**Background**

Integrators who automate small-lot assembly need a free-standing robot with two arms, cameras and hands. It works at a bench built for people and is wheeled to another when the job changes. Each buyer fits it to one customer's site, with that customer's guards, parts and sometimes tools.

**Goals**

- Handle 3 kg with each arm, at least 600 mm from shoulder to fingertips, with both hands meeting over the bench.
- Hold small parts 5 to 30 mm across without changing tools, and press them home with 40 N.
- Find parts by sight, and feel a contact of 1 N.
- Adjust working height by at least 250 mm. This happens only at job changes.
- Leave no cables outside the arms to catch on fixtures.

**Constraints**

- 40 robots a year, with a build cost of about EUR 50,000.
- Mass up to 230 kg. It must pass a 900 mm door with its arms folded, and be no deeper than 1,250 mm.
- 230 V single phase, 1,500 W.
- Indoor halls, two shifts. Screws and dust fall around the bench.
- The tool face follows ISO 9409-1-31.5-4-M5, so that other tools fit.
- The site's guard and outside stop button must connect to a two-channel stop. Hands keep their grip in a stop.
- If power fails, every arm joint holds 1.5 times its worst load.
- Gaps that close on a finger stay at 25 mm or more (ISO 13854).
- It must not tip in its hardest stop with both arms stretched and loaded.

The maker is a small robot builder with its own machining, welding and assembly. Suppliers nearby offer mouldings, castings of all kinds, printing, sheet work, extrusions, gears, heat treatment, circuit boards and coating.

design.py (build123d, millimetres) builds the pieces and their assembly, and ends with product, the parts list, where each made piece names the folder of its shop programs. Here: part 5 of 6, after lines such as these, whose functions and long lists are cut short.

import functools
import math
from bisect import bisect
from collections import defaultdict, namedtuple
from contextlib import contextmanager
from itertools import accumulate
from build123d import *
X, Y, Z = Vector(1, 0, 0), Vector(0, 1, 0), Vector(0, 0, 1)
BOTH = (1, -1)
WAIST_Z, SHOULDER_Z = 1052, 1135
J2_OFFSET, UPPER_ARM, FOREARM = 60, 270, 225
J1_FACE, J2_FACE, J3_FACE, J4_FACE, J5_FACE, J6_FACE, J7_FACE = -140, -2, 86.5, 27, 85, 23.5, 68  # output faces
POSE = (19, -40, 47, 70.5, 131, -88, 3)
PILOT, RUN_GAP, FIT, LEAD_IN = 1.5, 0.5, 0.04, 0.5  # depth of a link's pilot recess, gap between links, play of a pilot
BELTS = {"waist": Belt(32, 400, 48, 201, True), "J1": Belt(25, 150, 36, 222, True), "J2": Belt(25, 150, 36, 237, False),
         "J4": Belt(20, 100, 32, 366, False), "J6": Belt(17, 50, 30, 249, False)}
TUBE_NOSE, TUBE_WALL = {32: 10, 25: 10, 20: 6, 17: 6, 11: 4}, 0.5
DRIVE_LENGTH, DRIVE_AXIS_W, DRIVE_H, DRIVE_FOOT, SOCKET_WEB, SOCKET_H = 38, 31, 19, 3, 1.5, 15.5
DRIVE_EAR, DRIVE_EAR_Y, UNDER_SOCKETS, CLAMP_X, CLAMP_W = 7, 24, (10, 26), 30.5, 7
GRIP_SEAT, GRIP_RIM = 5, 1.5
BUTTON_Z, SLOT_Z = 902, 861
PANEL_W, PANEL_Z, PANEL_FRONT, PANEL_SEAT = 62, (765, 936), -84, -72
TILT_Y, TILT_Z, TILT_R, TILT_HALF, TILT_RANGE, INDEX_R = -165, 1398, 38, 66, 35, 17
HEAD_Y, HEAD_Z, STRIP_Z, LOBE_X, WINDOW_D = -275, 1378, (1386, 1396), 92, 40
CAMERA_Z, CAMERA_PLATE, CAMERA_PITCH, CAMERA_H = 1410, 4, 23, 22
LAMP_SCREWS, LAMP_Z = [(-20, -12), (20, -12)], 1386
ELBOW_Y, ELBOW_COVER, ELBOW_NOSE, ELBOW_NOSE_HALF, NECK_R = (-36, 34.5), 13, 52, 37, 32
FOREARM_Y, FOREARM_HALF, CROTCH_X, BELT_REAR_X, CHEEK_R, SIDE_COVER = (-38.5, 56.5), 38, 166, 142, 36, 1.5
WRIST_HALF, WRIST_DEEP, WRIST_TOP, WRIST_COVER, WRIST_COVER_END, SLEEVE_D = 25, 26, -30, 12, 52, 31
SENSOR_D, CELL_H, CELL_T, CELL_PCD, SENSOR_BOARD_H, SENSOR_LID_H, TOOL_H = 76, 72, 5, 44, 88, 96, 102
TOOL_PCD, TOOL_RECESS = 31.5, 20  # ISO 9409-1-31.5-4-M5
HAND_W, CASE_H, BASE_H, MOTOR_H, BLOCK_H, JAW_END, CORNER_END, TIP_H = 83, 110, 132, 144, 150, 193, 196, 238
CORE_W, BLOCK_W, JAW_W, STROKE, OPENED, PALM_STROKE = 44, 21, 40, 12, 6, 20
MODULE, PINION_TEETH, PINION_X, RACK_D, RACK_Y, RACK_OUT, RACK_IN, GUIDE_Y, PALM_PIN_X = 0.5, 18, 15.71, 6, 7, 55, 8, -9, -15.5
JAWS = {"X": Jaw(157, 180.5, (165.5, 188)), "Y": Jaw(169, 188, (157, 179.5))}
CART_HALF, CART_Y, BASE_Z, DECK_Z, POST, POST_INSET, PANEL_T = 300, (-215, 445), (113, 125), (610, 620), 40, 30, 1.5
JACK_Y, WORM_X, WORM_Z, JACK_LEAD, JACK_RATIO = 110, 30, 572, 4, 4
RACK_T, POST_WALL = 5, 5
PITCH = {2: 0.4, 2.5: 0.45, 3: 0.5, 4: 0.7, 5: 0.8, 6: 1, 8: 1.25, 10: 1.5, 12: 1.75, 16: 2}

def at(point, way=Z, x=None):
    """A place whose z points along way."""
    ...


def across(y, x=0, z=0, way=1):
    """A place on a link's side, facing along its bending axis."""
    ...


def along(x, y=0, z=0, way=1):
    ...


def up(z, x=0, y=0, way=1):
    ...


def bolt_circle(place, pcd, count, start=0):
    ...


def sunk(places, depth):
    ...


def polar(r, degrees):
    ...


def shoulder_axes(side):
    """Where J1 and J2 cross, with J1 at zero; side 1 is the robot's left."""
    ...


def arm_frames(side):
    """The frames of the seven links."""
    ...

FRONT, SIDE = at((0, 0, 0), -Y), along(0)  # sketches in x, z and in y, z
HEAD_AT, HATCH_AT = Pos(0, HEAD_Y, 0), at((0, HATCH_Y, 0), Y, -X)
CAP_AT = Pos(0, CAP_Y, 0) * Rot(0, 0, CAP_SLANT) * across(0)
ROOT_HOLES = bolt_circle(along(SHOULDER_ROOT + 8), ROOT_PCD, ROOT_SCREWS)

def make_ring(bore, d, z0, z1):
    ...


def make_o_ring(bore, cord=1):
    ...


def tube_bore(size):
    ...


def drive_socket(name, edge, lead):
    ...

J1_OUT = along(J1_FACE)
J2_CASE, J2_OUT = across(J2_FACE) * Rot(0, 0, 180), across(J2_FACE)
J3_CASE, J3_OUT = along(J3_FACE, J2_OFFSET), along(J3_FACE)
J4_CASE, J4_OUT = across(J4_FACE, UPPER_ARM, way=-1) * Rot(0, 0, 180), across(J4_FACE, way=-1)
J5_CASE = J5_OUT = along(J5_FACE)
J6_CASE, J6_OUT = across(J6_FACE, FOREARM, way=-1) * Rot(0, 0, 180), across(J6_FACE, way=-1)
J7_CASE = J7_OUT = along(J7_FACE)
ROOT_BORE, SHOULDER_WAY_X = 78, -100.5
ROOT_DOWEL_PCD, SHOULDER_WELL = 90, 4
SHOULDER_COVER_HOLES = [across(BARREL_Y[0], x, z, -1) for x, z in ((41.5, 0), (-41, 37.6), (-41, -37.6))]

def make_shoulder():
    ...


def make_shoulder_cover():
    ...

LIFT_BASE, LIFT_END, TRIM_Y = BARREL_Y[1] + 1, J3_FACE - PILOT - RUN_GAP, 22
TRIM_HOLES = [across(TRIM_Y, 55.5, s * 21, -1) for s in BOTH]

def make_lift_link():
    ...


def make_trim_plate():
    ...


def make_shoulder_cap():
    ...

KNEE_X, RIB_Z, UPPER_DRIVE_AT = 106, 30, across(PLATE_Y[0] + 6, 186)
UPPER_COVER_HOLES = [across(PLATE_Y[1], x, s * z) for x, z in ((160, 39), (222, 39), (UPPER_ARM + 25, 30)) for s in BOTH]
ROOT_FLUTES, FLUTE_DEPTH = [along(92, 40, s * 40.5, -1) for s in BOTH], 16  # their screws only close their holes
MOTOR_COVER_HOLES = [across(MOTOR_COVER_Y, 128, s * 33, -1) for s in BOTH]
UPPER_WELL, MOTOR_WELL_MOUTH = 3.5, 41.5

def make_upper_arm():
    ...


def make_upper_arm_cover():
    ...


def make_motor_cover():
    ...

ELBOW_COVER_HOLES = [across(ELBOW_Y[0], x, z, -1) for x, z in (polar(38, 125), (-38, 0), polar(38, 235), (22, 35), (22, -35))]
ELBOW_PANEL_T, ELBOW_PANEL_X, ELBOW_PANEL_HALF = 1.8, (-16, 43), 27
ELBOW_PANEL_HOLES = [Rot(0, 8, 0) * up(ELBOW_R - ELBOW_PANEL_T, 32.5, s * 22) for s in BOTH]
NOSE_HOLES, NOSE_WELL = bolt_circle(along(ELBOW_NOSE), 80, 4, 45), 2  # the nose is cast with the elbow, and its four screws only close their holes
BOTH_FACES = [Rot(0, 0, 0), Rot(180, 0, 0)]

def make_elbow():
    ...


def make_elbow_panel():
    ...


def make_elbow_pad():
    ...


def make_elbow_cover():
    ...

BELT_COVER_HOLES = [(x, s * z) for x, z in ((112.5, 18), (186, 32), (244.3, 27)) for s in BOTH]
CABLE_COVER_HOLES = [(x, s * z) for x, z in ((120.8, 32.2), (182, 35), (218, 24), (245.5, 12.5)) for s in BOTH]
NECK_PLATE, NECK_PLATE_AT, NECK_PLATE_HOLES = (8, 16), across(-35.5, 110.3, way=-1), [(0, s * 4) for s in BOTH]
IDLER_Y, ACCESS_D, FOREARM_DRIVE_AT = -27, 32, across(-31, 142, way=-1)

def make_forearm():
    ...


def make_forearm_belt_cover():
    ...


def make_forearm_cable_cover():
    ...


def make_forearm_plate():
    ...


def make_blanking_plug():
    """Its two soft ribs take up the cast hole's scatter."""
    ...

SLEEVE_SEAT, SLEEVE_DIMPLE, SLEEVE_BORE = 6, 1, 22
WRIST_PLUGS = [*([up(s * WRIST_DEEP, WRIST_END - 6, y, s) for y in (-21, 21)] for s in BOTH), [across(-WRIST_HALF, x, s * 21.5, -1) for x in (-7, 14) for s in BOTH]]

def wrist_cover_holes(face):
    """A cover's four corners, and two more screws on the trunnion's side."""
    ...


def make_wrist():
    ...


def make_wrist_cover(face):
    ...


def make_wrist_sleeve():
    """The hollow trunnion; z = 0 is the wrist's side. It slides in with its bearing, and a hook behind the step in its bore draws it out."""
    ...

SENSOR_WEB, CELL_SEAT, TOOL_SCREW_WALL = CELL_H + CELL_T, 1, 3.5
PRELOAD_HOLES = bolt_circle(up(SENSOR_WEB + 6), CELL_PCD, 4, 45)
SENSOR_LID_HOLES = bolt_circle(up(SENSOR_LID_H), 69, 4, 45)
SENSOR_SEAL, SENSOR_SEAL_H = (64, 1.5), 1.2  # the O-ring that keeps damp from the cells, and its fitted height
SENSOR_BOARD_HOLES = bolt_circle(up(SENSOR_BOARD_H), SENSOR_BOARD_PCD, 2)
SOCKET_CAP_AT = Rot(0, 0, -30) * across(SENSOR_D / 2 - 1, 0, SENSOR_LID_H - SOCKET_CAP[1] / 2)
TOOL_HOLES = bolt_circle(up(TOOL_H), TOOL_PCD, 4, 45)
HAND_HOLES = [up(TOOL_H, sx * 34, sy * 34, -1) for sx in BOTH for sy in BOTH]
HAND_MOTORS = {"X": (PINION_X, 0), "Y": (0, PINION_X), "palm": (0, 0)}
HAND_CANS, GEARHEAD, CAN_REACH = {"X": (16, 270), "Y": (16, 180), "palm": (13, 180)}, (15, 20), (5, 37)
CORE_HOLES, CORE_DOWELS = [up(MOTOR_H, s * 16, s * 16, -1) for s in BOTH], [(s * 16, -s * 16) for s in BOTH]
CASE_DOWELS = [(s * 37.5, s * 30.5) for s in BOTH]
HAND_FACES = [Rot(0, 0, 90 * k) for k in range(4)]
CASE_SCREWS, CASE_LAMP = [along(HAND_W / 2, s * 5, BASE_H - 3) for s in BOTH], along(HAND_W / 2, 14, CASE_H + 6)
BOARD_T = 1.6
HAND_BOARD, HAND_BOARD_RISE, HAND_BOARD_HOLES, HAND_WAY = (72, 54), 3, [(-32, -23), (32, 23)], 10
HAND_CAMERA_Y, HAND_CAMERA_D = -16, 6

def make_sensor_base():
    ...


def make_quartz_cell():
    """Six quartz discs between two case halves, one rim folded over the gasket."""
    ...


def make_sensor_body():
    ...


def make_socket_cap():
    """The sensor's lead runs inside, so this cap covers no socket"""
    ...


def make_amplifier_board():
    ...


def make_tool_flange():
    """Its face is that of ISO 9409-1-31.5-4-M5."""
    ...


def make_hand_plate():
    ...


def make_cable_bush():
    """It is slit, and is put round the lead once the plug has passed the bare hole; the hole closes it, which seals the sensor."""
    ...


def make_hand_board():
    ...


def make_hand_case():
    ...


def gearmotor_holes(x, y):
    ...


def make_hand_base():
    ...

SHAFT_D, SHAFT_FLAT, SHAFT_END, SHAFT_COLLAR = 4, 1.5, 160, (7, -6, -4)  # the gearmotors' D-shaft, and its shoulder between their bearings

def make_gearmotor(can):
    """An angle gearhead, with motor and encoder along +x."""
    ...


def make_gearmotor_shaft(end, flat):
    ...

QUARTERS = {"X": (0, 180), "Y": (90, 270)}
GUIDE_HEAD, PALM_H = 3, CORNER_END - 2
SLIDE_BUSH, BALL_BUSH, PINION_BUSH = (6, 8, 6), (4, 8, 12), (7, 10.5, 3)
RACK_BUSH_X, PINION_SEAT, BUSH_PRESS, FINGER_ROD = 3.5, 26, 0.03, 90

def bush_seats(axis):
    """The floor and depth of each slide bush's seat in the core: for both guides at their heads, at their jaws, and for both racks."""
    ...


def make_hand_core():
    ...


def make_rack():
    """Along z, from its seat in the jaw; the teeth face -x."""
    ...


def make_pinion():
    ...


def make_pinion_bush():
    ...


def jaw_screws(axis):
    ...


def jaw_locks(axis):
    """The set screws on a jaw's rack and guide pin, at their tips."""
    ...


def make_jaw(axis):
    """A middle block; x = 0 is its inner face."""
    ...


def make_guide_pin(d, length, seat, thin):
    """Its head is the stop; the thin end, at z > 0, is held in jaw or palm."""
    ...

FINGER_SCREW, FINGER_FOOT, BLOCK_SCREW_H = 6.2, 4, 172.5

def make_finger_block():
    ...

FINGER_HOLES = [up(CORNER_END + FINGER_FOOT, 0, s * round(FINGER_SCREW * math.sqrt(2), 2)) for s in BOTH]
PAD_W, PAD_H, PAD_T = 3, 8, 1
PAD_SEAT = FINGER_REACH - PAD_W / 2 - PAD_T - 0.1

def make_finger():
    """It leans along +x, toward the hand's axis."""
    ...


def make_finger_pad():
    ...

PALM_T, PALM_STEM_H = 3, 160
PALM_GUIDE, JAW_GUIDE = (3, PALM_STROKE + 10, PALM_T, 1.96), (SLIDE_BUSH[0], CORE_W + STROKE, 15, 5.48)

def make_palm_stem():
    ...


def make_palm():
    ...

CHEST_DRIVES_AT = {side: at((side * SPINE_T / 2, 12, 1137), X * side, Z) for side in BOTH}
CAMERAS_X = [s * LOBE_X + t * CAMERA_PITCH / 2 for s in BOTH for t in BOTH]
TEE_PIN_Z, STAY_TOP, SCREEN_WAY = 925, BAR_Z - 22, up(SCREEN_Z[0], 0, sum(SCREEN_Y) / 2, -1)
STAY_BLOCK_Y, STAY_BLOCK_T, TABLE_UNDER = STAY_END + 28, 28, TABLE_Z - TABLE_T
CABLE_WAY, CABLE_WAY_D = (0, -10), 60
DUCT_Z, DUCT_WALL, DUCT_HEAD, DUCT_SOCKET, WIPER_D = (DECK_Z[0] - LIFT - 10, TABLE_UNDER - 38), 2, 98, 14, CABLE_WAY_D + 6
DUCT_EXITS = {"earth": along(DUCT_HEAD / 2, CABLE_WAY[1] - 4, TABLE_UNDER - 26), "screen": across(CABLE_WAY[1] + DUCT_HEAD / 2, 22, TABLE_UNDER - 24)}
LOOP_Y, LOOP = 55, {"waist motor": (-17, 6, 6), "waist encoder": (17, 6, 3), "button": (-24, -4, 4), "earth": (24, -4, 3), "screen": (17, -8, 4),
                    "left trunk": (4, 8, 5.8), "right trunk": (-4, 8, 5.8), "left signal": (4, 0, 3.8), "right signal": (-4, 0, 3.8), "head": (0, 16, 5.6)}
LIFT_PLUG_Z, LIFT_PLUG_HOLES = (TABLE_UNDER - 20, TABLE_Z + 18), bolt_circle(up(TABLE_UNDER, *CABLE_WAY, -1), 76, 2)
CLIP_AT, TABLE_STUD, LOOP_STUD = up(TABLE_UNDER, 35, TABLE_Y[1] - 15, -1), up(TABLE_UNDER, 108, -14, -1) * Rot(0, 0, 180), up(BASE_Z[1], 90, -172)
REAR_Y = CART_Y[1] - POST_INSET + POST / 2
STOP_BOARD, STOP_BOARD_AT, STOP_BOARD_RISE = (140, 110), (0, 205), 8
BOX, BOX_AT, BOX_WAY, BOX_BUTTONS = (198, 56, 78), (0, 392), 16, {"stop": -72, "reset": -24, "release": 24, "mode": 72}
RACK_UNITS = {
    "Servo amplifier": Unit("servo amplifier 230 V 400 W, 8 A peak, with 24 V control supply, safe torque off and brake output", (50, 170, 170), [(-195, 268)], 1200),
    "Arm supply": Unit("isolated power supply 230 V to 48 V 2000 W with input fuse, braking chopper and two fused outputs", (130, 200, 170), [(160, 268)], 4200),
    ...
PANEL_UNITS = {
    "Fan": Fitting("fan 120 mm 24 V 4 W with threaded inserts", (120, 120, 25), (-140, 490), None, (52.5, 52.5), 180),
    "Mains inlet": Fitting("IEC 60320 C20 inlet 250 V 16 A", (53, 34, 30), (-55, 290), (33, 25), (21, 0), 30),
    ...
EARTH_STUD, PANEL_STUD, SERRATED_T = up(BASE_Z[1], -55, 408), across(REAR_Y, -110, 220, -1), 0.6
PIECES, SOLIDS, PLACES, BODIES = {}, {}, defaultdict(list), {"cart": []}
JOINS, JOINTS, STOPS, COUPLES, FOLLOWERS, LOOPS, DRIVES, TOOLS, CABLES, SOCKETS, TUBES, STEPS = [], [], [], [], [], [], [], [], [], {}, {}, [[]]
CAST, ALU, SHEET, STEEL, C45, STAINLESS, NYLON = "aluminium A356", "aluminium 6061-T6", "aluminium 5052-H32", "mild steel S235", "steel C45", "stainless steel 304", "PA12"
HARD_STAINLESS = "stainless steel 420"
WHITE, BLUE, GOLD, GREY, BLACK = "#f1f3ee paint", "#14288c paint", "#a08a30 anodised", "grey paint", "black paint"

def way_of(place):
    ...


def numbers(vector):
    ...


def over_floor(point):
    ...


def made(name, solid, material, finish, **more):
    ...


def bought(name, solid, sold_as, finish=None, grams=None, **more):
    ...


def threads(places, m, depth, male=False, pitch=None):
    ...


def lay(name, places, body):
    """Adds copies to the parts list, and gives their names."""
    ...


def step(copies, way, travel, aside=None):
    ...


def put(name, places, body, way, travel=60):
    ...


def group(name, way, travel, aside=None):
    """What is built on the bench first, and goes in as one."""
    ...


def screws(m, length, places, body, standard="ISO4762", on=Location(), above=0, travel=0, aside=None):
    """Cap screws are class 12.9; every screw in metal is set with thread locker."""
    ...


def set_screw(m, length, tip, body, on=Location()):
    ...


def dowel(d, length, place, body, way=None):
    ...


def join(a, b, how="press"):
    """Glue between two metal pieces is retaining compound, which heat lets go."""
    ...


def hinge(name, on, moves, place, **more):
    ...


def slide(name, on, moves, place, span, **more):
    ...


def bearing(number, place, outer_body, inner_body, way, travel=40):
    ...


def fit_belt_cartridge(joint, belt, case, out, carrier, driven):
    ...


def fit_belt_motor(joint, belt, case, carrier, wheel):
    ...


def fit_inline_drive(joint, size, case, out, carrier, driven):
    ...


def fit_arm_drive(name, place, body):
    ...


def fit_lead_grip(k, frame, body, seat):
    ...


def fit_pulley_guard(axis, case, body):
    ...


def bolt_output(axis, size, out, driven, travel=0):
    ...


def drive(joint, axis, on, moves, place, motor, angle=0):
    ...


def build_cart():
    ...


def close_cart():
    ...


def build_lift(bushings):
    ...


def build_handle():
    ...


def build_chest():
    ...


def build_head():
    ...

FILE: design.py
def build_arm(arm, side):
    frames = arm_frames(side)
    f1, f2, f3, f4, f5, f6, f7 = frames
    shoulder, lift, upper, elbow, forearm, wrist, hand = (f"{arm} {link}" for link in LINKS)

    def axis(k, on, moves, out, motor):
        sense = way_of(out).dot(Plane(frames[k - 1]).x_dir if k % 2 else Plane(frames[k - 1]).y_dir)
        drive(f"{arm} J{k}", f"J{k}", on, moves, out, motor, -side * round(sense) * POSE[k - 1])

    with group(shoulder, way_of(f1 * J1_OUT), 40):
        put(made("Shoulder", make_shoulder(), CAST, WHITE), f1, shoulder, Z)
        wheel = fit_belt_cartridge(f"{arm} J2", BELTS["J2"], f1 * J2_CASE, f2 * J2_OUT, shoulder, lift)
        axis(2, shoulder, lift, f2 * J2_OUT, fit_belt_motor(f"{arm} J2", BELTS["J2"], f1 * J2_CASE, shoulder, wheel))
        fit_pulley_guard("J2", f1 * J2_CASE, shoulder)
    # A long ball-ended driver reaches these along their flutes, 4 degrees off their axes.
    for three in (ROOT_HOLES[:3], ROOT_HOLES[3:]):
        screws(4, 16, three, shoulder, on=f1, aside=way_of(f1) * three[1].position.Z)
    put(made("Shoulder cover", make_shoulder_cover(), NYLON, WHITE), f1, shoulder, -way_of(f1 * J2_CASE), 20)
    screws(3, 10, SHOULDER_COVER_HOLES, shoulder, on=f1, above=SHOULDER_WELL)

    with group(lift, way_of(f2 * J2_OUT), 40):
        link = put(made("Lift link", make_lift_link(), CAST, WHITE), f2, lift, Z)
        put(made("Trim plate", make_trim_plate(), SHEET, WHITE), f2 * across(TRIM_Y, TRIM_HOLES[0].position.X, way=-1), lift, -way_of(f2 * J2_OUT), 40)
        screws(3, 6, TRIM_HOLES, lift, on=f2, above=2)
    bolt_output("J2", 25, f2 * J2_OUT, lift, 120)
    fit_lead_grip(2, f2, lift, TUBES[lift])
    axis(3, lift, upper, f3 * J3_OUT, fit_inline_drive(f"{arm} J3", 20, f2 * J3_CASE, f3 * J3_OUT, lift, upper))
    join(put(made("Shoulder cap", make_shoulder_cap(), NYLON, BLUE), f2 * CAP_AT, lift, way_of(f2 * CAP_AT), 20), link, "snap")

    with group(upper, way_of(f3 * J3_OUT), 20):
        put(made("Upper arm", make_upper_arm(), CAST, WHITE), f3, upper, Z)
        screws(3, 6, sunk(ROOT_FLUTES, FLUTE_DEPTH), upper, on=f3, travel=25)
    bolt_output("J3", 20, f3 * J3_OUT, upper)
    fit_lead_grip(3, f3, upper, TUBES[upper])
    wheel = fit_belt_cartridge(f"{arm} J4", BELTS["J4"], f3 * J4_CASE, f4 * J4_OUT, upper, elbow)
    axis(4, upper, elbow, f4 * J4_OUT, fit_belt_motor(f"{arm} J4", BELTS["J4"], f3 * J4_CASE, upper, wheel))
    fit_arm_drive("Upper arm drive", f3 * UPPER_DRIVE_AT, upper)
    fit_pulley_guard("J4", f3 * J4_CASE, upper)
    outward = way_of(f4 * J4_OUT)
    put(made("Motor cover", make_motor_cover(), NYLON, WHITE), f3, upper, outward)
    screws(3, 10, MOTOR_COVER_HOLES, upper, on=f3, above=4, travel=70)
    put(made("Upper arm cover", make_upper_arm_cover(), NYLON, WHITE), f3, upper, -outward, 20)
    screws(3, 10, UPPER_COVER_HOLES, upper, on=f3, above=UPPER_WELL, travel=26)

    barrel = put(made("Elbow", make_elbow(), CAST, WHITE), f4, elbow, outward, 20)
    join(put(made("Elbow pad", make_elbow_pad(), NYLON, WHITE), f4, elbow, -way_of(f4 * SIDE), 10), barrel, "glue")
    bolt_output("J4", 20, f4 * J4_OUT, elbow)
    fit_lead_grip(4, f4, elbow, TUBES[elbow])
    axis(5, elbow, forearm, f5 * J5_OUT, fit_inline_drive(f"{arm} J5", 17, f4 * J5_CASE, f5 * J5_OUT, elbow, forearm))
    screws(3, 4, sunk(NOSE_HOLES, NOSE_WELL), elbow, on=f4)
    put(made("Elbow cover", make_elbow_cover(), NYLON, WHITE), f4, elbow, outward, 20)
    screws(3, 16, ELBOW_COVER_HOLES, elbow, on=f4, above=ELBOW_COVER - 3.2)
    for flip in BOTH_FACES:
        put(made("Elbow panel", make_elbow_panel(), NYLON, WHITE), f4 * flip, elbow, way_of(f4 * flip), 20)
        screws(3, 6, ELBOW_PANEL_HOLES, elbow, "ISO7380", f4 * flip, ELBOW_PANEL_T)

    fork = put(made("Forearm", make_forearm(), CAST, WHITE), f5, forearm, way_of(f5 * J5_OUT), 20)
    bolt_output("J5", 17, f5 * J5_OUT, forearm)
    fit_lead_grip(5, f5, forearm, TUBES[forearm])
    join(put(bought("Blanking plug", make_blanking_plug(), "ribbed rubber blanking plug 32 mm", "white rubber", 4, material="rubber"), f5 * along(CROTCH_X), forearm, way_of(f5 * J5_OUT), 110), fork)
    thin = way_of(f6 * J6_OUT)
    faces = {face: f6 * flip for flip, face in zip(BOTH_FACES, BOTH)}
    hidden, open_side = sorted(faces, key=lambda face: way_of(faces[face]).dot(way_of(f5 * J5_OUT)))

    def cover_wrist(face):
        put(made("Wrist cover" if face > 0 else "Wrist back cover", make_wrist_cover(face), NYLON, WHITE), faces[face], wrist, way_of(faces[face]), 30)
        screws(2.5, 12, wrist_cover_holes(face), wrist, on=faces[face], above=7.5)

    with group(wrist, way_of(f5 * J5_OUT), 90):
        put(made("Wrist", make_wrist(), ALU, WHITE), f6, wrist, Z)
        for plugs in WRIST_PLUGS:
            screws(3, 3, plugs, wrist, "ISO4026", f6)
        cover_wrist(hidden)
    wheel = fit_belt_cartridge(f"{arm} J6", BELTS["J6"], f5 * J6_CASE, f6 * J6_OUT, forearm, wrist)
    bolt_output("J6", 17, f6 * J6_OUT, wrist)
    seat = at((f6 * across(-WRIST_HALF)).position, thin, way_of(faces[open_side]))
    with group(f"{arm} trunnion", thin, 30):
        trunnion = put(made("Wrist sleeve", make_wrist_sleeve(), C45, "steel"), seat, wrist, thin, 30)
        join(trunnion, bearing("6805", f6 * across(IDLER_Y, way=-1), forearm, wrist, thin, 20)[1])
    screws(3, 10, [along(SLEEVE_D / 2 - SLEEVE_DIMPLE, 0, -SLEEVE_SEAT / 2)], wrist, "ISO4026", seat, 10, 14)
    fit_lead_grip(6, f6, wrist, trunnion)
    fit_arm_drive("Forearm drive", f5 * FOREARM_DRIVE_AT, forearm)
    axis(6, forearm, wrist, f6 * J6_OUT, fit_belt_motor(f"{arm} J6", BELTS["J6"], f5 * J6_CASE, forearm, wheel))
    for name, solid, y, way, spots in (("Forearm belt cover", make_forearm_belt_cover(), FOREARM_Y[1], 1, BELT_COVER_HOLES), ("Forearm cable cover", make_forearm_cable_cover(), FOREARM_Y[0], -1, CABLE_COVER_HOLES)):
        put(made(name, solid, SHEET, WHITE), f5 * across(y, way=way), forearm, thin * -way, 20)
        screws(2.5, 6, [across(y, x, z, way) for x, z in spots], forearm, "ISO7380", f5, SIDE_COVER)
    put(made("Forearm plate", make_forearm_plate(), SHEET, WHITE), f5 * NECK_PLATE_AT, forearm, thin, 20)
    screws(2.5, 6, [Pos(*p) for p in NECK_PLATE_HOLES], forearm, "ISO7380", f5 * NECK_PLATE_AT, SIDE_COVER)
    axis(7, wrist, hand, f7 * J7_OUT, fit_inline_drive(f"{arm} J7", 11, f6 * J7_CASE, f7 * J7_OUT, wrist, hand))
    cover_wrist(open_side)
    fit_lead_grip(7, f7, hand, TUBES[hand])
    build_hand(arm, hand, f7 * SIDE)


def build_hand(arm, hand, frame):
    down = way_of(frame)
    put(made("Sensor base", make_sensor_base(), "stainless steel 303", "stainless steel"), frame, hand, down, 20)
    bolt_output("J7", 11, frame * up(J7_FACE), hand)
    put(bought("Quartz cell", make_quartz_cell(), "three-axis quartz force cell, 12 x 12 x 6, its common insulated from the case", "stainless steel", 4), bolt_circle(frame * up(CELL_H), CELL_PCD, 4), hand, down, 20)
    size = "{}x{}".format(*SENSOR_SEAL)
    put(bought(f"O-ring {size}", make_o_ring(*SENSOR_SEAL), f"ORING {size}"), frame * up(CELL_H + SENSOR_SEAL_H / 2), hand, down, 20)
    sensor = put(made("Sensor body", make_sensor_body(), ALU, "aluminium"), frame, hand, down, 20)
    join(put(made("Socket cap", make_socket_cap(), NYLON, "black plastic"), frame, hand, way_of(frame * SOCKET_CAP_AT), 10), sensor, "glue")
    screws(4, 16, PRELOAD_HOLES, hand, on=frame)
    put(made("Amplifier board", make_amplifier_board(), "FR4", "green"), frame * up(SENSOR_BOARD_H), hand, down, 20)
    screws(2, 6, SENSOR_BOARD_HOLES, hand, on=frame, above=BOARD_T)
    flange = put(made("Tool flange", make_tool_flange(), ALU, "aluminium"), frame, hand, down, 20)
    screws(3, 8, SENSOR_LID_HOLES, hand, on=frame, above=TOOL_H - SENSOR_LID_H - 3.2)
    join(dowel(5, 10, frame * up(TOOL_H - 5, -TOOL_PCD / 2), hand), flange)
    plate = put(made("Hand plate", make_hand_plate(), ALU, "#8a8378 anodised"), frame, hand, down, 20)
    screws(5, 10, TOOL_HOLES, hand, on=frame, above=TOOL_SCREW_WALL)
    join(put(bought("Cable bush", make_cable_bush(), "slit rubber sealing grommet for a hole of 10", "black rubber", 1, material="rubber"), frame, hand, down, 20), plate)
    feet = [frame * up(CASE_H, *p) for p in HAND_BOARD_HOLES]
    put(bought("Hand board spacer", make_ring(3.2, 6, 0, HAND_BOARD_RISE), "brass spacer 3.2 x 6 x 3", "brass", 0.5), feet, hand, down, 20)
    put(made("Hand board", make_hand_board(), "FR4", "green"), frame * up(CASE_H + HAND_BOARD_RISE), hand, down, 20)
    screws(3, 10, feet, hand, above=HAND_BOARD_RISE + BOARD_T)
    with group(f"{arm} gripper", down, 30):
        put(made("Hand base", make_hand_base(), ALU, "#e6dfc4 paint"), frame, hand, down)
        motors = {}
        for axis, (x, y) in HAND_MOTORS.items():
            face, body, fixings = frame * up(MOTOR_H, x, y), f"{arm} {axis} motor", threads(bolt_circle(Pos(), 11, 4, 45), 2, 4)
            can, heading = HAND_CANS[axis]
            if axis == "palm":
                sold_as = f"right-angle DC gear motor {can} mm, 24 V 3 W, 30:1, with encoder and M4 lead screw"
                parts = (bought("Palm gearmotor", make_gearmotor(can), sold_as, "steel", 32, threads=fixings),
                         bought("Palm lead screw", make_gearmotor_shaft(44, False), sold_as, "steel", 5, threads=threads([up(44)], 4, 36, True)))
            else:
                # 0.55 N m at 0.25 A and 0.74 N m at the board's limit. The bushes bear 4.1 times the grip, at a friction of 0.15 at most, and the ball bushings 5.8 times, at 0.005:
                # with the mesh that leaves 55%, so each jaw has 33 and 45 N at the fingertips
                sold_as = f"right-angle DC gear motor {can} mm, 24 V 6 W, 160:1, 0.55 N m, 0.8 N m peak, with encoder"
                parts = bought("Finger gearmotor", make_gearmotor(can), sold_as, "steel", 46, threads=fixings), bought("Finger gearmotor shaft", make_gearmotor_shaft(SHAFT_END - MOTOR_H, True), sold_as, "steel", 2)
            motors[axis] = lay(parts[0], face * Rot(0, 0, heading), hand) + lay(parts[1], face * Rot(0, 0, 90 * (axis == "Y")), body)
            step(motors[axis], -down, 70)
            screws(2, 6, sunk(gearmotor_holes(x, y), 2.5), hand, on=frame)
            hinge(body, hand, body, face)
        with group(f"{arm} hand core", down, 50):
            core = put(made("Hand core", make_hand_core(), ALU, GOLD), frame, hand, down)
            for x, y in CORE_DOWELS:
                join(dowel(3, 10, frame * up(BLOCK_H + 5, x, y, -1), hand), core)
            pin = put(made("Palm guide", make_guide_pin(*PALM_GUIDE), "stainless steel 303", "stainless steel"), frame * up(PALM_H, PALM_PIN_X), f"{arm} palm", -down)
            camera = bought("Arm camera", make_ring(0, HAND_CAMERA_D, BLOCK_H, PALM_H), "colour camera 6 mm with LED ring, 3.3 V 0.1 W", "black plastic", 4)
            join(put(camera, frame * Pos(0, HAND_CAMERA_Y), hand, down), core, "glue")
            jaws = build_jaws(arm, hand, frame, core, motors)
        screws(4, 16, CORE_HOLES, hand, on=frame)
        stem = put(made("Palm stem", make_palm_stem(), "brass C360", "brass", threads=threads([up(PALM_STEM_H, way=-1)], 4, 9)), frame, f"{arm} palm", down)
        palm = put(made("Palm", make_palm(), STAINLESS, "stainless steel"), frame * up(PALM_H), f"{arm} palm", down, 20)
        join(stem, palm, "glue")
        join(pin, palm, "glue")
        slide(f"{arm} palm", hand, f"{arm} palm", frame * up(PALM_H), [0, PALM_STROKE])
        STOPS.extend([{"joint": f"{arm} palm", "at": 0, "between": [palm, core]}, {"joint": f"{arm} palm", "at": PALM_STROKE, "between": [pin, core]}])
        COUPLES.append({"follows": f"{arm} palm motor", "drive": f"{arm} palm", "ratio": round(-360 / PITCH[4], 3), "between": [motors["palm"][1], stem]})
        DRIVES.append({"joint": f"{arm} palm", "by": motors["palm"], "rated": 50, "peak": 80, "speed": 4})
        build_fingers(arm, frame, jaws)
        with group(f"{arm} hand case", -down, 30):
            case = put(made("Hand case", make_hand_case(), ALU, "#9a9c9a anodised"), frame, hand, -down, 30)
            for hole in [up(h - 3 * way, *p, way) for h, way in zip((BASE_H, CASE_H), BOTH) for p in CASE_DOWELS]:
                join(dowel(2, 6, frame * hole, hand), case)
            for face in HAND_FACES:
                screws(2, 3, CASE_SCREWS, hand, on=frame * face)
    for hole in sunk(HAND_HOLES, 3.5):
        screws(3, 35, [hole], hand, on=frame, travel=40, aside=Plane(frame).x_dir * 2 * hole.position.X)
    TOOLS.append({"on": core, "at": numbers(over_floor((frame * up(TIP_H - 8)).position)), "payload_kg": 3})


JAW_SPAN = [-OPENED, STROKE - OPENED]


def build_jaws(arm, hand, frame, core, motors):
    """Each pinion moves two opposed middle blocks. The hardened teeth see 690 MPa at the rated grip, and 1130 if one jaw alone takes the current limit."""
    inner, span, roll, jaws = CORE_W / 2 + OPENED, JAW_SPAN, math.radians(PINION_TEETH * MODULE / 2), {}
    bronze, back = made("Pinion bush", make_pinion_bush(), "phosphor bronze", "bronze"), -way_of(frame)
    hubs = {axis: frame * Rot(0, 0, QUARTERS[axis][0]) * Pos(PINION_X, 0) for axis in JAWS}
    for hub in hubs.values():
        join(put(bronze, hub * up(BLOCK_H + PINION_SEAT - PINION_BUSH[2]), hand, back, 30), core)
    for axis, jaw in JAWS.items():
        pair = [(quarter, frame * Rot(0, 0, quarter) * Pos(inner, 0), f"{arm} {name} {axis}") for quarter, name in zip(QUARTERS[axis], ("jaw", "counter jaw"))]
        bush = bought("Slide bush", make_ring(SLIDE_BUSH[0], SLIDE_BUSH[1] + BUSH_PRESS, 0, SLIDE_BUSH[2]), "PTFE-lined plain bush {} x {} x {}".format(*SLIDE_BUSH), "steel", 1)
        bushes = [put(bush, frame * floor, hand, way_of(frame * floor), 25) for floor, _ in bush_seats(axis)]
        pinion, = lay(made("Pinion", make_pinion(), "alloy steel 42CrMo4", "steel"), hubs[axis], f"{arm} {axis} motor")
        pin = made("Jaw guide", make_guide_pin(*JAW_GUIDE), HARD_STAINLESS, "stainless steel")
        guides = [put(pin, place * along(0, GUIDE_Y, jaw.guide), body, -way_of(place * SIDE), 80) for _, place, body in pair]
        for k, ((quarter, place, body), guide) in enumerate(zip(pair, guides)):
            out = way_of(place * SIDE)
            with group(body, out, 70):
                middle = put(made(f"Jaw {axis}", make_jaw(axis), ALU, GOLD), place, body, out)
                rack = put(made("Rack", make_rack(), HARD_STAINLESS, "stainless steel"), place * along(0, RACK_Y, jaw.rack), body, -out, 20)
                set_screw(3, 8, jaw_locks(axis)[0], body, place)
            set_screw(3, 8, jaw_locks(axis)[1], body, place)
            slide(body, hand, body, place * along(0, 0, jaw.rack), span)
            STOPS.extend([{"joint": body, "at": span[0], "between": [middle, core]}, {"joint": body, "at": span[1], "between": [guide, bushes[k]]}])
            if k:
                COUPLES.append({"follows": body, "drive": f"{arm} {axis} motor", "ratio": round(-roll, 6), "between": [rack, pinion]})
            else:
                COUPLES.append({"follows": f"{arm} {axis} motor", "drive": body, "ratio": round(-1 / roll, 4), "between": [pinion, rack]})
                DRIVES.append({"joint": body, "by": motors[axis], "rated": 30, "peak": 45, "speed": 30})
            jaws[quarter] = axis, place, body
        step([pinion], back, 30)
        bushes.append(put(bronze, hubs[axis] * up(BLOCK_H), hand, back, 10))
        for copy in bushes:
            join(copy, core)
    return jaws

def build_fingers(arm, frame, jaws):
    """The jaws' rods cross in the corner blocks, so that every finger follows both axes."""
    centre, (rod_d, d, long) = CORE_W / 2 + OPENED + BLOCK_W / 2, BALL_BUSH
    bushing = bought("Finger bushing", make_ring(rod_d + FIT, d - 0.02, 0, long), f"linear ball bushing LM4UU, {rod_d} x {d} x {long}", "blackened steel", 2)
    for sx in BOTH:
        for sy in BOTH:
            place, body = frame * Pos(sx * centre, sy * centre), f"{arm} finger {1 + (sx < 0) + 2 * (sy < 0)}"
            finger = place * Rot(0, 0, math.degrees(math.atan2(-sy, -sx)))
            with group(body, way_of(frame), 60):
                corner = put(made("Finger block", make_finger_block(), ALU, GOLD), place, body, Z)
                for face, way, axis in ((along, sx, "Y"), (across, sy, "X")):
                    seats = [place * face(-way * BLOCK_W / 2, 0, h, way) for h in JAWS[axis].rods]
                    for copy in put(bushing, seats, body, -way_of(seats[0]), 15):
                        join(copy, corner, "glue")
                    screws(4, 4, [face(way * BLOCK_W / 2, 0, BLOCK_SCREW_H, way)], body, "ISO4026", place)
                tip = put(made("Finger", make_finger(), STAINLESS, "stainless steel"), finger, body, way_of(frame), 20)
                seat = finger * along(PAD_SEAT, 0, TIP_H - PAD_H / 2)
                join(put(made("Finger pad", make_finger_pad(), "rubber NBR", "black rubber"), seat, body, way_of(seat), 10), tip, "glue")
                screws(3, 10, FINGER_HOLES, body, on=finger)
            slide(body, jaws[90 - 90 * sx][2], body, place * across(0, 0, JAWS["X"].rods[0], sy), JAW_SPAN)
            rod = place * along(0, 0, JAWS["Y"].rods[0])
            LOOPS.append({"between": [jaws[180 - 90 * sy][2], body], "type": "slot", "at": numbers(over_floor(rod.position)), "axis": numbers(way_of(frame)), "along": numbers(way_of(rod))})
    for axis, place, body in jaws.values():
        for h in JAWS[axis].rods:
            rod = place * across(0, BLOCK_W / 2, h)
            put(bought("Finger rod", make_ring(0, rod_d, -FINGER_ROD / 2, FINGER_ROD / 2), f"hardened ground shaft {rod_d} x {FINGER_ROD}", "steel", 9), rod, body, way_of(rod), 100)
        screws(5, 8, sunk(jaw_screws(axis), 0.5), body, "ISO4026", place)


ARMS = {"left": 1, "right": -1}
LINKS = ("shoulder", "lift link", "upper arm", "elbow", "forearm", "wrist", "hand")


# ================================================================ Cables

POWER, SIGNAL, MAINS, LOW_VOLTAGE, EARTH = "#d96a1e plastic", "#2f8f4e plastic", "black rubber", "#2b55b8 plastic", "#b5c21f plastic"
# The arms' leads have no jacket, screen or coax: they are loose ETFE cores of 0.05 strands, signals in twisted pairs, in a greased PTFE braid, so that each core twists by itself.
# In mm2. Trunk: 2 x 2.5. Power: 4 x 0.5. Wrist power: 2 x 0.35. Signal: 3 x 0.25 and 9 x 0.08. Hand: 2 x 0.14 and 4 x 0.08.
# Motor with brake: 3 x 0.5 (from J5 on 3 x 0.25) and 2 x 0.08. Encoder: 6 x 0.08.
# Every lead is held on both sides of each joint, by a drive's clamp or a grip, so that no twist reaches a plug; between them it has a bow or loop of slack.
Lead = namedtuple("Lead", "d finish")
LEADS = {"power": Lead(3.6, MAINS), "wrist power": Lead(2.6, MAINS), "signal": Lead(3.4, LOW_VOLTAGE), "hand": Lead(2.4, LOW_VOLTAGE),
         **{f"J{k} motor": Lead(3.2 if k < 5 else 2.7, POWER) for k in range(1, 8)}, **{f"J{k} encoder": Lead(2.3, SIGNAL) for k in range(1, 8)}}
HAND_LEAD, CAMERA_LEAD = LEADS["hand"].d, 2
CRIMP = along(18, 0, SERRATED_T + 2.6)
# The sockets on the boards, each in its board's frame
SENSOR_PLUGS, CELL_PADS = {"arm": (8, 0), "hand": (-8, 0)}, [polar(7.5, 45 + 90 * k) for k in range(4)]
HAND_PLUGS = {"sensor": (-8, 0), "X": (32, -12), "Y": (-14, 23), "palm": (-20, -23), "camera": (2, -23)}
LAMP_PLUG = (-6, -11)
STOP_PLUGS = {"supply": (-50, -46), "video": (-31, -48), "button": (-15, -48), "cell": (11, -48), "motion": (39, -48), "right": (-14, -26), "left": (38, -26),
              "relay power": (-46, -3), "relay outputs": (-44, 14), "enabling": (16, 14), "relay inputs": (-44, 30), "box": (0, 30), "guard": (44, 30),
              "waist": (-42, 48), "contactor 1": (-15, 48), "contactor 2": (28, 48)}
# Each joint's hollow: its rear end in the link before, its mouth in the link after, its bore there, and each lead's place in it: aside, and along the link's z
Hollow = namedtuple("Hollow", "rear mouth bore lanes")
HOLLOWS = {
    1: Hollow((-204, 0), J1_OUT * up(TUBE_NOSE[25]), tube_bore(25),
              {"power": (0, 4.5), "signal": (0, -4.5), "J2 motor": (3.9, -2.3), "J2 encoder": (3.9, 2.3), "J3 motor": (-3.9, 2.3), "J3 encoder": (-3.9, -2.3)}),
    2: Hollow((0, -58), J2_CASE * up(TUBE_NOSE[25]), tube_bore(25), {"power": (1.5, 2), "signal": (1.5, -2), "J3 motor": (-1.8, 4.6), "J3 encoder": (-1.8, -4.6)}),
    3: Hollow((14, J2_OFFSET), J3_OUT * up(TUBE_NOSE[20]), tube_bore(20), {"power": (0, 2.4), "signal": (0, -2.4)}),
    4: Hollow((UPPER_ARM, 62), J4_OUT * up(TUBE_NOSE[20]), tube_bore(20), {"wrist power": (3, 1.7), "signal": (2.6, -1.7), "J5 motor": (-0.3, 2.7), "J5 encoder": (-0.8, -2.7)}),
    5: Hollow((16, 0), J5_OUT * up(TUBE_NOSE[17]), tube_bore(17), {"wrist power": (0, 2), "signal": (0, -1.6)}),
    6: Hollow((FOREARM, -27), across(SLEEVE_SEAT - WRIST_HALF) * Rot(0, 0, 180), SLEEVE_BORE, {"hand": (-0.8, 0), "J7 motor": (2.2, 2), "J7 encoder": (2.2, -2)}),
    7: Hollow((9.5, 0), J7_OUT * up(TUBE_NOSE[11]), tube_bore(11), {"hand": (0, 0)}),
}
# Ways within the links; one with a z is for the lead on the +z side, and is mirrored for the other
SHOULDER_WAY = [(SHOULDER_WAY_X, -22, 0, -Y), (SHOULDER_WAY_X, -56, 0, -Y), (-86, -71, 0, X), (-13, -71, 0, X)]
LIFT_WAY = [(-1.5, 20, 0, Y), (-10, 47, 0, Y), (3, J2_OFFSET, 0, X)]
PAST_J4_MOTOR = {"bus": [(104.5, -2, 13, Z), (117, -2, 24.5, X), (140, -1, 24.5, X), (154, 14, 21, Y), (154, 43, 5.3, Y)], "J4": [(139, -9, 26, X), (153, 5, 28, Y), (154, 43, 15.8, Y)]}
ELBOW_WAY = [(252, 73, 0, X), (260, 73, 0, X)]
ELBOW_LOOP = [(2.6, -12, 2, -Y), (-10, -24.5, 4, -X), (-22.5, -12, 6, Y), (-10, 0, 6.5, X), (1, 0, 6, X)]
FOREARM_WAY, WRIST_WAY, WRIST_BOW = [(108, 5, 8), (122, 3, 21), (132, -11, 26, -Y)], [(197, -36.3, 5, X), (213, -36.3, 0, X)], [(-5.5, -9.5, 0, Y - X * 2), (-12, -1.5, 0, Y), (-5, 5.5, 0, X)]
BRANCHES = {"J2": [(-108, 14, 14), (-86, 22, 26.5, X)], "J3": [(-3, 24, 6), (-12, 46, 13, Y), (0, J2_OFFSET, 16, X)],
            "J6": [(155, 6, 27, Y), (145, 16, 27, -X), (136, 5, 27, -Y)]}


def lead(place, sense=1):
    """A point with its direction; a terminal's z points toward its cable."""
    return place.position, way_of(place) * sense


def headed(stops):
    """Gives each (body, point) a direction, which follows the longer of its two runs."""
    stops = [(body, Vector(point), *way) for body, point, *way in stops]
    runs = [Vector(), *(b[1] - a[1] for a, b in zip(stops, stops[1:])), Vector()]
    return [(body, point, Vector(way[0] if way else u * u.length ** 2 + v * v.length ** 2).normalized()) for (body, point, *way), u, v in zip(stops, runs, runs[1:])]


def cable(d, finish, *stops):
    CABLES.append({"d": d, "finish": finish, "through": [[body, [round(v, 2) for v in over_floor(point)], [round(v, 3) for v in way]] for body, point, way in headed(stops)]})


def hop(d, finish, body, start, end, *via):
    cable(d, finish, (body, *lead(start)), *[(body, p) for p in via], (body, *lead(end, -1)))


def arch(d, finish, start, end, high, crest=None):
    """Between two upright terminals, over what stands between them."""
    a, b = start.position, end.position
    x, y = crest or ((a.X + b.X) / 2, (a.Y + b.Y) / 2)
    cable(d, finish, ("cart", a, Z), ("cart", (a.X, a.Y, high - 35), Z), ("cart", (x, y, high)), ("cart", (b.X, b.Y, high - 35), -Z), ("cart", b, -Z))


def on_top(name, x=0, y=0, which=0):
    unit = RACK_UNITS[name]
    return up(BASE_Z[1] + RACK_T + unit.size[2], unit.places[which][0] + x, unit.places[which][1] + y)


def behind_panel(name, x=0, z=0):
    unit = PANEL_UNITS[name]
    return across(REAR_Y - unit.size[2], unit.place[0] + x, unit.place[1] + z, -1)


def on_stop_board(plug):
    return up(BASE_Z[1] + RACK_T + STOP_BOARD_RISE + BOARD_T, *STOP_BOARD_AT) * Pos(*STOP_PLUGS[plug])


def lift_loop(start, x, y):
    """From a unit in the rack through the clamp and a hanging loop, which pays out the lift's travel, and up the duct."""
    crest, hang, hole, foot = WORM_Z - 62, LOOP_Y - y, CABLE_WAY[1] + y, (start * Pos(0, 0, 20)).position
    past_spindle = math.copysign(max(abs(foot.X + x) / 2, 18), foot.X)
    return [("cart", *lead(start)), ("cart", foot + Z * 20, Z), ("cart", (foot.X, foot.Y, crest - 70), Z), ("cart", (past_spindle, (foot.Y + hang) / 2, crest)),
            ("cart", (x, hang, crest - 70), -Z), ("cart", (x, hang, 250), -Z), ("cart", (x, (hang + hole) / 2, 217 + y), -Y), ("cart", (x, hole, 250), Z), ("lift", (x, hole, DUCT_Z[1]), Z)]


def riser(finish, start, x, y, d, *onward):
    """A cable to the lift's connector, and its sequel from there."""
    below, above = (("lift", (x, CABLE_WAY[1] + y, z), Z) for z in LIFT_PLUG_Z)
    cable(d, finish, *lift_loop(start, x, y), below)
    cable(d, finish, above, *onward)


def wire_cart():
    cable(7.5, MAINS, ("cart", *lead(behind_panel("Mains inlet"))), ("cart", (-22, 358, 297), X), ("cart", *lead(behind_panel("Breaker", 10, 14), -1)))
    hop(7.5, MAINS, "cart", behind_panel("Breaker", -10, -14), on_top("Mains filter", 0, 20), (-45, 348, 240))
    hop(7.5, MAINS, "cart", on_top("Mains filter", 0, -10), on_top("Contactor", 0, -22), (-58, 315, 215), (-29, 309, 245))
    hop(7.5, MAINS, "cart", on_top("Contactor", 0, 22), on_top("Contactor", 0, 22, 1), (29, 347, 246))
    hop(6, MAINS, "cart", on_top("Mains filter", -12, -30), on_top("Power supply", 10, 45), (-70, 230, 285), (-72, 30, 300))
    for end in (behind_panel("Mains inlet", -12, -12), on_top("Mains filter", -15, 34)):
        hop(3, EARTH, "cart", end, EARTH_STUD * CRIMP, (-50, 385, 200), (-22, 402, 150))
    hop(3, EARTH, "cart", behind_panel("Mains inlet", -16, -12), PANEL_STUD * CRIMP, (-66, 388, 255), (-62, 412, 226))
    for name, y in (("Motion computer", -45), ("Vision computer", -30)):
        hop(4, LOW_VOLTAGE, "cart", on_top("Power supply", 0, y), on_top(name, 0, y), (-85, y - 72, 335), ((on_top(name).position.X - 85) / 2, y - 72, 380))
    hop(5, LOW_VOLTAGE, "cart", on_top("Power supply", 20, 25), on_stop_board("supply"), (-52, 10, 290), (-38, 150, 220))
    for finish, s in zip(("red plastic", "black plastic"), BOTH):
        hop(1.6, finish, "cart", on_top("Power supply", 0, 25 - 2 * s), behind_panel("Fan", 57, 2 * s - 30), (-82, 30 - 2 * s, 400 + 2 * s), (-83, 330, 460 + 2 * s))
    hop(5, SIGNAL, "cart", on_top("Motion computer", 0, -10), on_top("Vision computer", 0, -10), (110, -82, 400), (-110, -82, 400))
    hop(5, SIGNAL, "cart", behind_panel("Ethernet socket"), on_top("Vision computer", -20, 50), (-20, 330, 410), (-190, 110, 400))
    hop(5, SIGNAL, "cart", behind_panel("User socket"), on_top("Motion computer", -25, 55), (72, 200, 330), (80, 40, 375))
    hop(5, LOW_VOLTAGE, "cart", behind_panel("Guard socket"), on_stop_board("guard"), (46, 250, 330))
    hop(4, LOW_VOLTAGE, "cart", behind_panel("Enabling socket"), on_stop_board("enabling"), (22, 240, 330))
    for k, (name, side) in enumerate(zip(("Arm supply", "Servo amplifier"), BOTH)):
        cable(7, MAINS, ("cart", *lead(on_top("Contactor", side * 10, -22, 1))), ("cart", (58 + side * 10, 303, 310), Z), ("cart", (20 + side * 85, 306, 350), X * side), ("cart", *lead(on_top(name, -side * 10, 40), -1)))
        hop(4, LOW_VOLTAGE, "cart", on_stop_board(f"contactor {k + 1}"), on_top("Contactor", 17, -31, k), (-12 + 42 * k, 245, 215), (2 + 50 * k, 268, 246))
    arch(6, LOW_VOLTAGE, on_stop_board("relay power"), on_top("Safety relay", 0, -45), 280)
    arch(5, SIGNAL, on_stop_board("relay outputs"), on_top("Safety relay", 0, -32), 275)
    arch(6, SIGNAL, on_stop_board("relay inputs"), on_top("Safety relay", 0, -20), 275)
    arch(5, LOW_VOLTAGE, on_stop_board("waist"), on_top("Servo amplifier", 10, -10), 350)
    arch(5, SIGNAL, on_stop_board("motion"), on_top("Motion computer", 12, 35), 400, (150, 120))
    arch(4, SIGNAL, on_stop_board("video"), on_top("Vision computer", -5, 58), 400, (-120, 150))
    arch(5, SIGNAL, on_top("Servo amplifier", 10, -30), on_top("Motion computer", -12, 35), 430, (120, 165))
    arch(2.5, LOW_VOLTAGE, on_stop_board("cell"), on_top("Encoder battery", 0, 22), 195)
    box = up(DECK_Z[1], *BOX_AT)
    for k, x in enumerate(BOX_BUTTONS.values()):
        u, v = polar(3, (180, 90, 270, 0)[k])
        cable(4, LOW_VOLTAGE, ("cart", *lead(on_stop_board("box") * Pos(x / 8, 0))), ("cart", (x / 8, 240, 420), Z), ("cart", *lead(box * up(-40, u, v))), ("cart", *lead(box * up(0, u, v))),
              *[("cart", *lead(box * along(x / 2, 0, 17, math.copysign(1, x))))] * (abs(x) > 50), ("cart", *lead(box * up(BOX[2] - 44, x - math.copysign(8, x)))))


def wire_pedestal():
    for name, finish, socket in zip(("waist motor", "waist encoder"), (POWER, SIGNAL), SOCKETS["waist"]):
        riser(finish, on_top("Servo amplifier", 12, LOOP[name][0] / 2 - 60), *LOOP[name], ("lift", (socket * Pos(0, 0, 22)).position - Z * 35), ("lift", *lead(socket, -1)))
    riser(LOW_VOLTAGE, on_stop_board("button"), *LOOP["button"], ("lift", (-14, -14, BUTTON_Z - 30), Z), ("lift", *lead(across(PANEL_FRONT + 44, -6, BUTTON_Z), -1)))
    x, y, d = LOOP["earth"]
    cable(d, EARTH, *lift_loop(LOOP_STUD * CRIMP, x, y), *[("lift", *lead(DUCT_EXITS["earth"] * up(z))) for z in (-12, 2)], ("lift", *lead(TABLE_STUD * CRIMP, -1)))
    x, y, d = LOOP["screen"]
    clip = (CLIP_AT * Pos(10, 0, 4.5)).position
    cable(d, MAINS, *lift_loop(on_top("Vision computer", 25, 12), x, y), *[("lift", *lead(DUCT_EXITS["screen"] * up(z))) for z in (-38, 2)],
          ("lift", (clip.X, JACK_Y, TABLE_UNDER - 20)), ("lift", clip - Y * 10, Y), ("lift", clip + Y * 20, Y),
          ("lift", *lead(SCREEN_WAY * Pos(0, 0, 40), -1)), ("lift", *lead(SCREEN_WAY * Pos(0, 0, -4), -1)))


def wire_head():
    spine = headed([("chest", (0, 20, 1088), Y + Z / 2), ("chest", (-12, 68, 1135), Z), ("chest", (-12, 40, 1195)), ("chest", (-12, -4, 1260)),
                    ("chest", (-12, -38, 1332)), ("chest", (-12, -110, 1393)), ("chest", (-12, TILT_Y, TILT_Z + 17), -Y),
                    ("head", (-12, TILT_Y - 45, 1405)), ("head", (-12, HEAD_Y + 18, 1403), -Y)])
    for k, x in enumerate([*CAMERAS_X, None]):
        u, v = polar(1.8, 72 * k)
        way = [on_top("Vision computer", 25, 24 + 8 * k), u, LOOP["head"][1] + v, CAMERA_LEAD, ("lift", (u, 5.3 + v, WAIST_Z - 85), Z), ("chest", (u, 5.3 + v, WAIST_Z + 8), Z),
               *[(body, point + X * u + heading.cross(X) * v, heading) for body, point, heading in spine]]
        if x is None:
            riser(LOW_VOLTAGE, *way, ("head", *lead(HEAD_AT * up(LAMP_Z + BOARD_T, *LAMP_PLUG), -1)))
        else:
            y, top, s = HEAD_Y + v, CAMERA_Z + CAMERA_PLATE + CAMERA_H, math.copysign(1, x)
            riser(SIGNAL, *way, ("head", (u - 12, y, CAMERA_Z + 6), Z), ("head", (s * 42, y, top - 3)), ("head", (x - s * 13, y, top + 13), X * s), ("head", (x, y, top), -Z))


def wire_arm(arm, side):
    frames, bodies = [shoulder_axes(side), *arm_frames(side)], ["chest", *(f"{arm} {link}" for link in LINKS)]
    drives = {0: ("Chest drive", CHEST_DRIVES_AT[side]), 3: ("Upper arm drive", frames[3] * UPPER_DRIVE_AT), 5: ("Forearm drive", frames[5] * FOREARM_DRIVE_AT)}

    def turned(k, way):
        return (frames[k] * Pos(way)).position - frames[k].position

    def within(k, points, lane=0, s=1):
        return [(bodies[k], (frames[k] * Pos(x, y, s * z + lane)).position, *[turned(k, Vector(w.X, w.Y, s * w.Z)) for w in way]) for x, y, z, *way in points]

    def hollow(k, name):
        """Through joint k, twisting with it, and through the grip in its mouth."""
        rear, mouth, _, lanes = HOLLOWS[k]
        (u, v), way = lanes[name], way_of(frames[k] * mouth)
        a, b = (frames[k - 1] * Pos(*rear)).position, (frames[k] * mouth).position - way * GRIP_SEAT
        before, after = way_of(frames[k - 1]), way_of(frames[k])
        free = [(bodies[k - 1], a, before), (bodies[k - 1], (a + b) / 2, (before + after).normalized())] if (b - a).length > 20 else []
        held = [(bodies[k], b, after), (bodies[k], b + way * (GRIP_SEAT + GRIP_RIM), after)]
        return [(body, point + normal.cross(way) * u + normal * v, way) for body, point, normal in free + held]

    def backward(stops):
        return [(body, point, *[-w for w in way]) for body, point, *way in stops[::-1]]

    def plug(k, edge, name):
        return [(bodies[k], *lead(drives[k][1] * drive_socket(drives[k][0], edge, name)))]

    def clamped(k, name):
        """From a drive's front socket through its clamp."""
        (body, point, way), = plug(k, "front", name)
        return [(body, point, way), (body, point + way * (CLAMP_X + (CLAMP_W - DRIVE_LENGTH) / 2), way)]

    def lane(k, name):
        return HOLLOWS[k].lanes[name][1]

    def to_shoulder(name):
        start, way = clamped(0, name), hollow(1, name)
        fall = way[0][1] + (Z - way[0][2]) * (SHOULDER_Z + 15.5 - way[0][1].Z)
        near = start[1][1] + Z * (1 + 3.6 * list(HOLLOWS[1].lanes).index(name))
        far = Vector(fall.X, fall.Y, near.Z)
        return [*start, ("chest", near, Z), ("chest", (near + far + Z * (far - near).length) / 2, far - near), ("chest", far, -Z), ("chest", fall, -Z), *way]

    def to_lift_link(name):
        u, v = HOLLOWS[2].lanes[name]
        return [*to_shoulder(name), *within(1, [(x + u * abs(w.Y), y + u * w.X, z, w) for x, y, z, w in SHOULDER_WAY], v), *hollow(2, name)]

    def to_elbow(name):
        return [*clamped(3, name), *within(3, ELBOW_WAY, lane(4, name) * (1.5 if name.startswith("J5") else 1)), *hollow(4, name)]

    def to_wrist(name):
        return [*clamped(5, name), *within(5, WRIST_WAY, 1.5 * lane(6, name)), *hollow(6, name)]

    for name, finish, (x, y) in (("trunk", MAINS, (3.2, -1.5)), ("signal", LOW_VOLTAGE, (2.1, -6.6))):
        riser(finish, on_top("Arm supply", -50, 10 * side - 80) if name == "trunk" else on_stop_board(arm), *LOOP[f"{arm} {name}"],
              ("lift", (side * x, y, WAIST_Z - 85), Z), ("chest", (side * x, y, WAIST_Z + 10), Z), *backward(plug(0, "rear", name)))
    for first, second, s in (("power", "wrist power", 1), ("signal", "signal", -1)):
        cable(*LEADS[first], *to_lift_link(first), *within(2, LIFT_WAY, lane(3, first)), *hollow(3, first), *within(3, PAST_J4_MOTOR["bus"], s=s), *backward(plug(3, "rear", first)))
        cable(*LEADS[second], *to_elbow(second), *within(4, ELBOW_LOOP, s=s), *hollow(5, second), *within(5, FOREARM_WAY, s=s), *backward(plug(5, "under", second)))
    for k in range(1, 8):
        for kind, socket in zip(("motor", "encoder"), SOCKETS[f"{arm} J{k}"]):
            name, s = f"J{k} {kind}", math.copysign(1, (frames[k - 1].inverse() * socket).position.Z)
            if k == 1:
                (_, start, _), = way = plug(0, "rear", name)
                crest, over = (socket * Pos(0, 0, 13)).position - X * side * 13, way_of(socket).Z > 0
                way += [("chest", (side * (29 if over else 34), start.Y + 16, start.Z - 16), Y)]
                way += [("chest", (crest.X - side * 13, crest.Y - 4, socket.position.Z - 5), Z), ("chest", crest, X * side)] * over
            elif k == 4:
                way = plug(3, "rear", name) + backward(within(3, PAST_J4_MOTOR["J4"], s=s))
            elif k == 6:
                way = plug(5, "under", name)
            else:
                way = {2: to_shoulder, 3: to_lift_link, 5: to_elbow, 7: to_wrist}[k](name)
            cable(*LEADS[name], *way, *within(k - 1, BRANCHES.get(f"J{k}", []), s=s), (bodies[k - 1], *lead(socket, -1)))

    hand, frame, board = bodies[-1], frames[-1] * SIDE, SENSOR_BOARD_H + BOARD_T
    cable(HAND_LEAD, LOW_VOLTAGE, *to_wrist("hand"), *within(6, WRIST_BOW), *hollow(7, "hand"), (hand, *lead(frame * up(SENSOR_BOARD_H - 4))),
          (hand, *lead(frame * along(*SENSOR_PLUGS["arm"], board + 2.8))))
    for k, spot in enumerate(CELL_PADS):
        cell = frame * Rot(0, 0, 90 * k)
        hop(0.8, SIGNAL, hand, cell * along(CELL_PCD / 2 - 7.5, 0, CELL_H + 2.5, -1), frame * up(SENSOR_BOARD_H, *spot, -1), *[(cell * Pos(*p)).position for p in ((7, 0, CELL_H + 2.6), (3.2, 1, CELL_H + 7), (3, 2.6, CELL_H + 11))])

    def socket(name):
        return frame * up(CASE_H + HAND_BOARD_RISE + BOARD_T, *HAND_PLUGS[name])

    def local(*points):
        return [(frame * Pos(*p)).position for p in points]

    cable(HAND_LEAD, LOW_VOLTAGE, (hand, *lead(frame * along(*SENSOR_PLUGS["hand"], board + 2.8))), (hand, *lead(frame * up(TOOL_H))), (hand, *lead(frame * up(CASE_H))),
          (hand, *lead(socket("sensor") * along(0, 0, 2.8), -1)))
    for axis, (can, heading) in HAND_CANS.items():
        s = -1 if axis == "Y" else 1
        tail = frame * up(MOTOR_H - GEARHEAD[1] / 2, *HAND_MOTORS[axis]) * Rot(0, 0, heading) * across(s * can / 2, 24, way=s)
        hop(2, LOW_VOLTAGE, hand, tail, socket(axis))
    hop(1.5, SIGNAL, hand, frame * up(BLOCK_H, 0, HAND_CAMERA_Y, -1), socket("camera"), *local((0, HAND_CAMERA_Y, MOTOR_H - 12)))


def lay_cables():
    wire_cart()
    wire_pedestal()
    wire_head()
    for arm, side in ARMS.items():
        wire_arm(arm, side)


def plan():
    build_lift(build_cart())
    build_chest()
    build_head()
    for arm, side in ARMS.items():
        build_arm(arm, side)
    build_handle()
    close_cart()
    lay_cables()


def copies(name):
    return [place * SOLIDS[name] for place in PLACES[name]]


def from_the_base(body="cart"):
    """The joints as a tree."""
    return [j for joint in JOINTS if joint["on"] == body for j in (joint, *from_the_base(joint["moves"]))]


def arms_at(*angles):
    return {f"{arm} J{k}": side * angle for arm, side in ARMS.items() for k, angle in enumerate(angles, 1)}


def fingers_at(travel, arms=ARMS):
    return {f"{arm} jaw {axis}": travel for arm in arms for axis in JAWS}


AT_BENCH, FACING, JOINING = arms_at(8, -19, 8, 39, 31, 41, 0), arms_at(6, -24, 25, 27, 87, 160, 0), arms_at(10, -26, 14, 31, 86, 151, 0)
SHOW = [{"move": {**AT_BENCH, **fingers_at(5), "waist": -20}, "seconds": 1},
        {"move": fingers_at(-2), "seconds": 0.3},
        {"move": {**FACING, "waist": 0, "right J7": -95}, "seconds": 1.1},
        {"move": {**JOINING, "right J7": 95}, "seconds": 1},
        {"move": {**fingers_at(5, ["right"]), "right palm": 3}, "seconds": 0.75},
        {"move": {**AT_BENCH, "waist": 40, "right palm": 0}, "seconds": 1.1},
        {"move": fingers_at(5), "seconds": 0.3},
        {"move": {**arms_at(*[0] * 7), **fingers_at(0), "waist": 0}, "seconds": 1}]

if __name__ == "__main__":
    plan()
    assembly = Compound(children=[
        *copies("Base plate"),  # Base plate
        *copies("Post"),  # Post
        *copies("Deck"),  # Deck
        *copies("Castor plate"),  # Castor plate
        *copies("Castor fork"),  # Castor fork
        *copies("Castor wheel"),  # Castor wheel
        *copies("Cap screw M8x16"),  # Cap screw M8x16
        *copies("Foot nut"),  # Foot nut
        *copies("Levelling foot"),  # Levelling foot
        *copies("Linear bushing"),  # Linear bushing
        *copies("Duct wiper"),  # Duct wiper
        *copies("Grommet 16x10"),  # Grommet 16x10
        *copies("Button box"),  # Button box
        *copies("Stop button"),  # Stop button
        *copies("Stop contacts"),  # Stop contacts
        *copies("Push button"),  # Push button
        *copies("Push contacts"),  # Push contacts
        *copies("Key button"),  # Key button
        *copies("Key contacts"),  # Key contacts
        *copies("Cap screw M4x12"),  # Cap screw M4x12
        *copies("Jack housing"),  # Jack housing
        *copies("Jack worm"),  # Jack worm
        *copies("Jack nut"),  # Jack nut
        *copies("Jack spindle"),  # Jack spindle
        *copies("Cap screw M8x20"),  # Cap screw M8x20
        *copies("Slip coupling"),  # Slip coupling
        *copies("Crank shaft"),  # Crank shaft
        *copies("Set screw M5x10"),  # Set screw M5x10
        *copies("Clamp pillar"),  # Clamp pillar
        *copies("Cap screw M6x20"),  # Cap screw M6x20
        *copies("Cable clamp"),  # Cable clamp
        *copies("Cap screw M6x25"),  # Cap screw M6x25
        *copies("Rack plate"),  # Rack plate
        *copies("Board spacer"),  # Board spacer
        *copies("Stop board"),  # Stop board
        *copies("Cap screw M3x14"),  # Cap screw M3x14
        *copies("Servo amplifier"),  # Servo amplifier
        *copies("Cap screw M4x8"),  # Cap screw M4x8
        *copies("Arm supply"),  # Arm supply
        *copies("Safety relay"),  # Safety relay
        *copies("Motion computer"),  # Motion computer
        *copies("Vision computer"),  # Vision computer
        *copies("Power supply"),  # Power supply
        *copies("Encoder battery"),  # Encoder battery
        *copies("Mains filter"),  # Mains filter
        *copies("Contactor"),  # Contactor
        *copies("Cap screw M6x16"),  # Cap screw M6x16
        *copies("Earth lug"),  # Earth lug
        *copies("Serrated washer"),  # Serrated washer
        *copies("Cap screw M5x10"),  # Cap screw M5x10
        *copies("Pedestal"),  # Pedestal
        *copies("Bearing cap 32"),  # Bearing cap 32
        *copies("Bearing 6805 outer ring"),  # Bearing 6805 outer ring
        *copies("Bearing 6805 inner ring"),  # Bearing 6805 inner ring
        *copies("Shaft seal 27x37x5"),  # Shaft seal 27x37x5
        *copies("Input shaft 32"),  # Input shaft 32
        *copies("Wave generator 32"),  # Wave generator 32
        *copies("O-ring 89x1"),  # O-ring 89x1
        *copies("Circular spline 32"),  # Circular spline 32
        *copies("Flexspline 32"),  # Flexspline 32
        *copies("Shaft seal 25x32x4"),  # Shaft seal 25x32x4
        *copies("Preload washer 37"),  # Preload washer 37
        *copies("Guide tube 32x72"),  # Guide tube 32x72
        *copies("Dowel 3x6"),  # Dowel 3x6
        *copies("Pulley 48T bore 25"),  # Pulley 48T bore 25
        *copies("Set screw M3x8"),  # Set screw M3x8
        *copies("Cap screw M4x45"),  # Cap screw M4x45
        *copies("Motor post 29"),  # Motor post 29
        *copies("Servo 400 W stator"),  # Servo 400 W stator
        *copies("Servo 400 W rotor"),  # Servo 400 W rotor
        *copies("Servo 400 W brake"),  # Servo 400 W brake
        *copies("Servo 400 W encoder"),  # Servo 400 W encoder
        *copies("Motor plate 60"),  # Motor plate 60
        *copies("Cap screw M4x16"),  # Cap screw M4x16
        *copies("Motor nut"),  # Motor nut
        *copies("Pulley 24T bore 14"),  # Pulley 24T bore 14
        *copies("Set screw M3x3"),  # Set screw M3x3
        *copies("Belt 201"),  # Belt 201
        *copies("Cap screw M4x40"),  # Cap screw M4x40
        *copies("Waist hatch"),  # Waist hatch
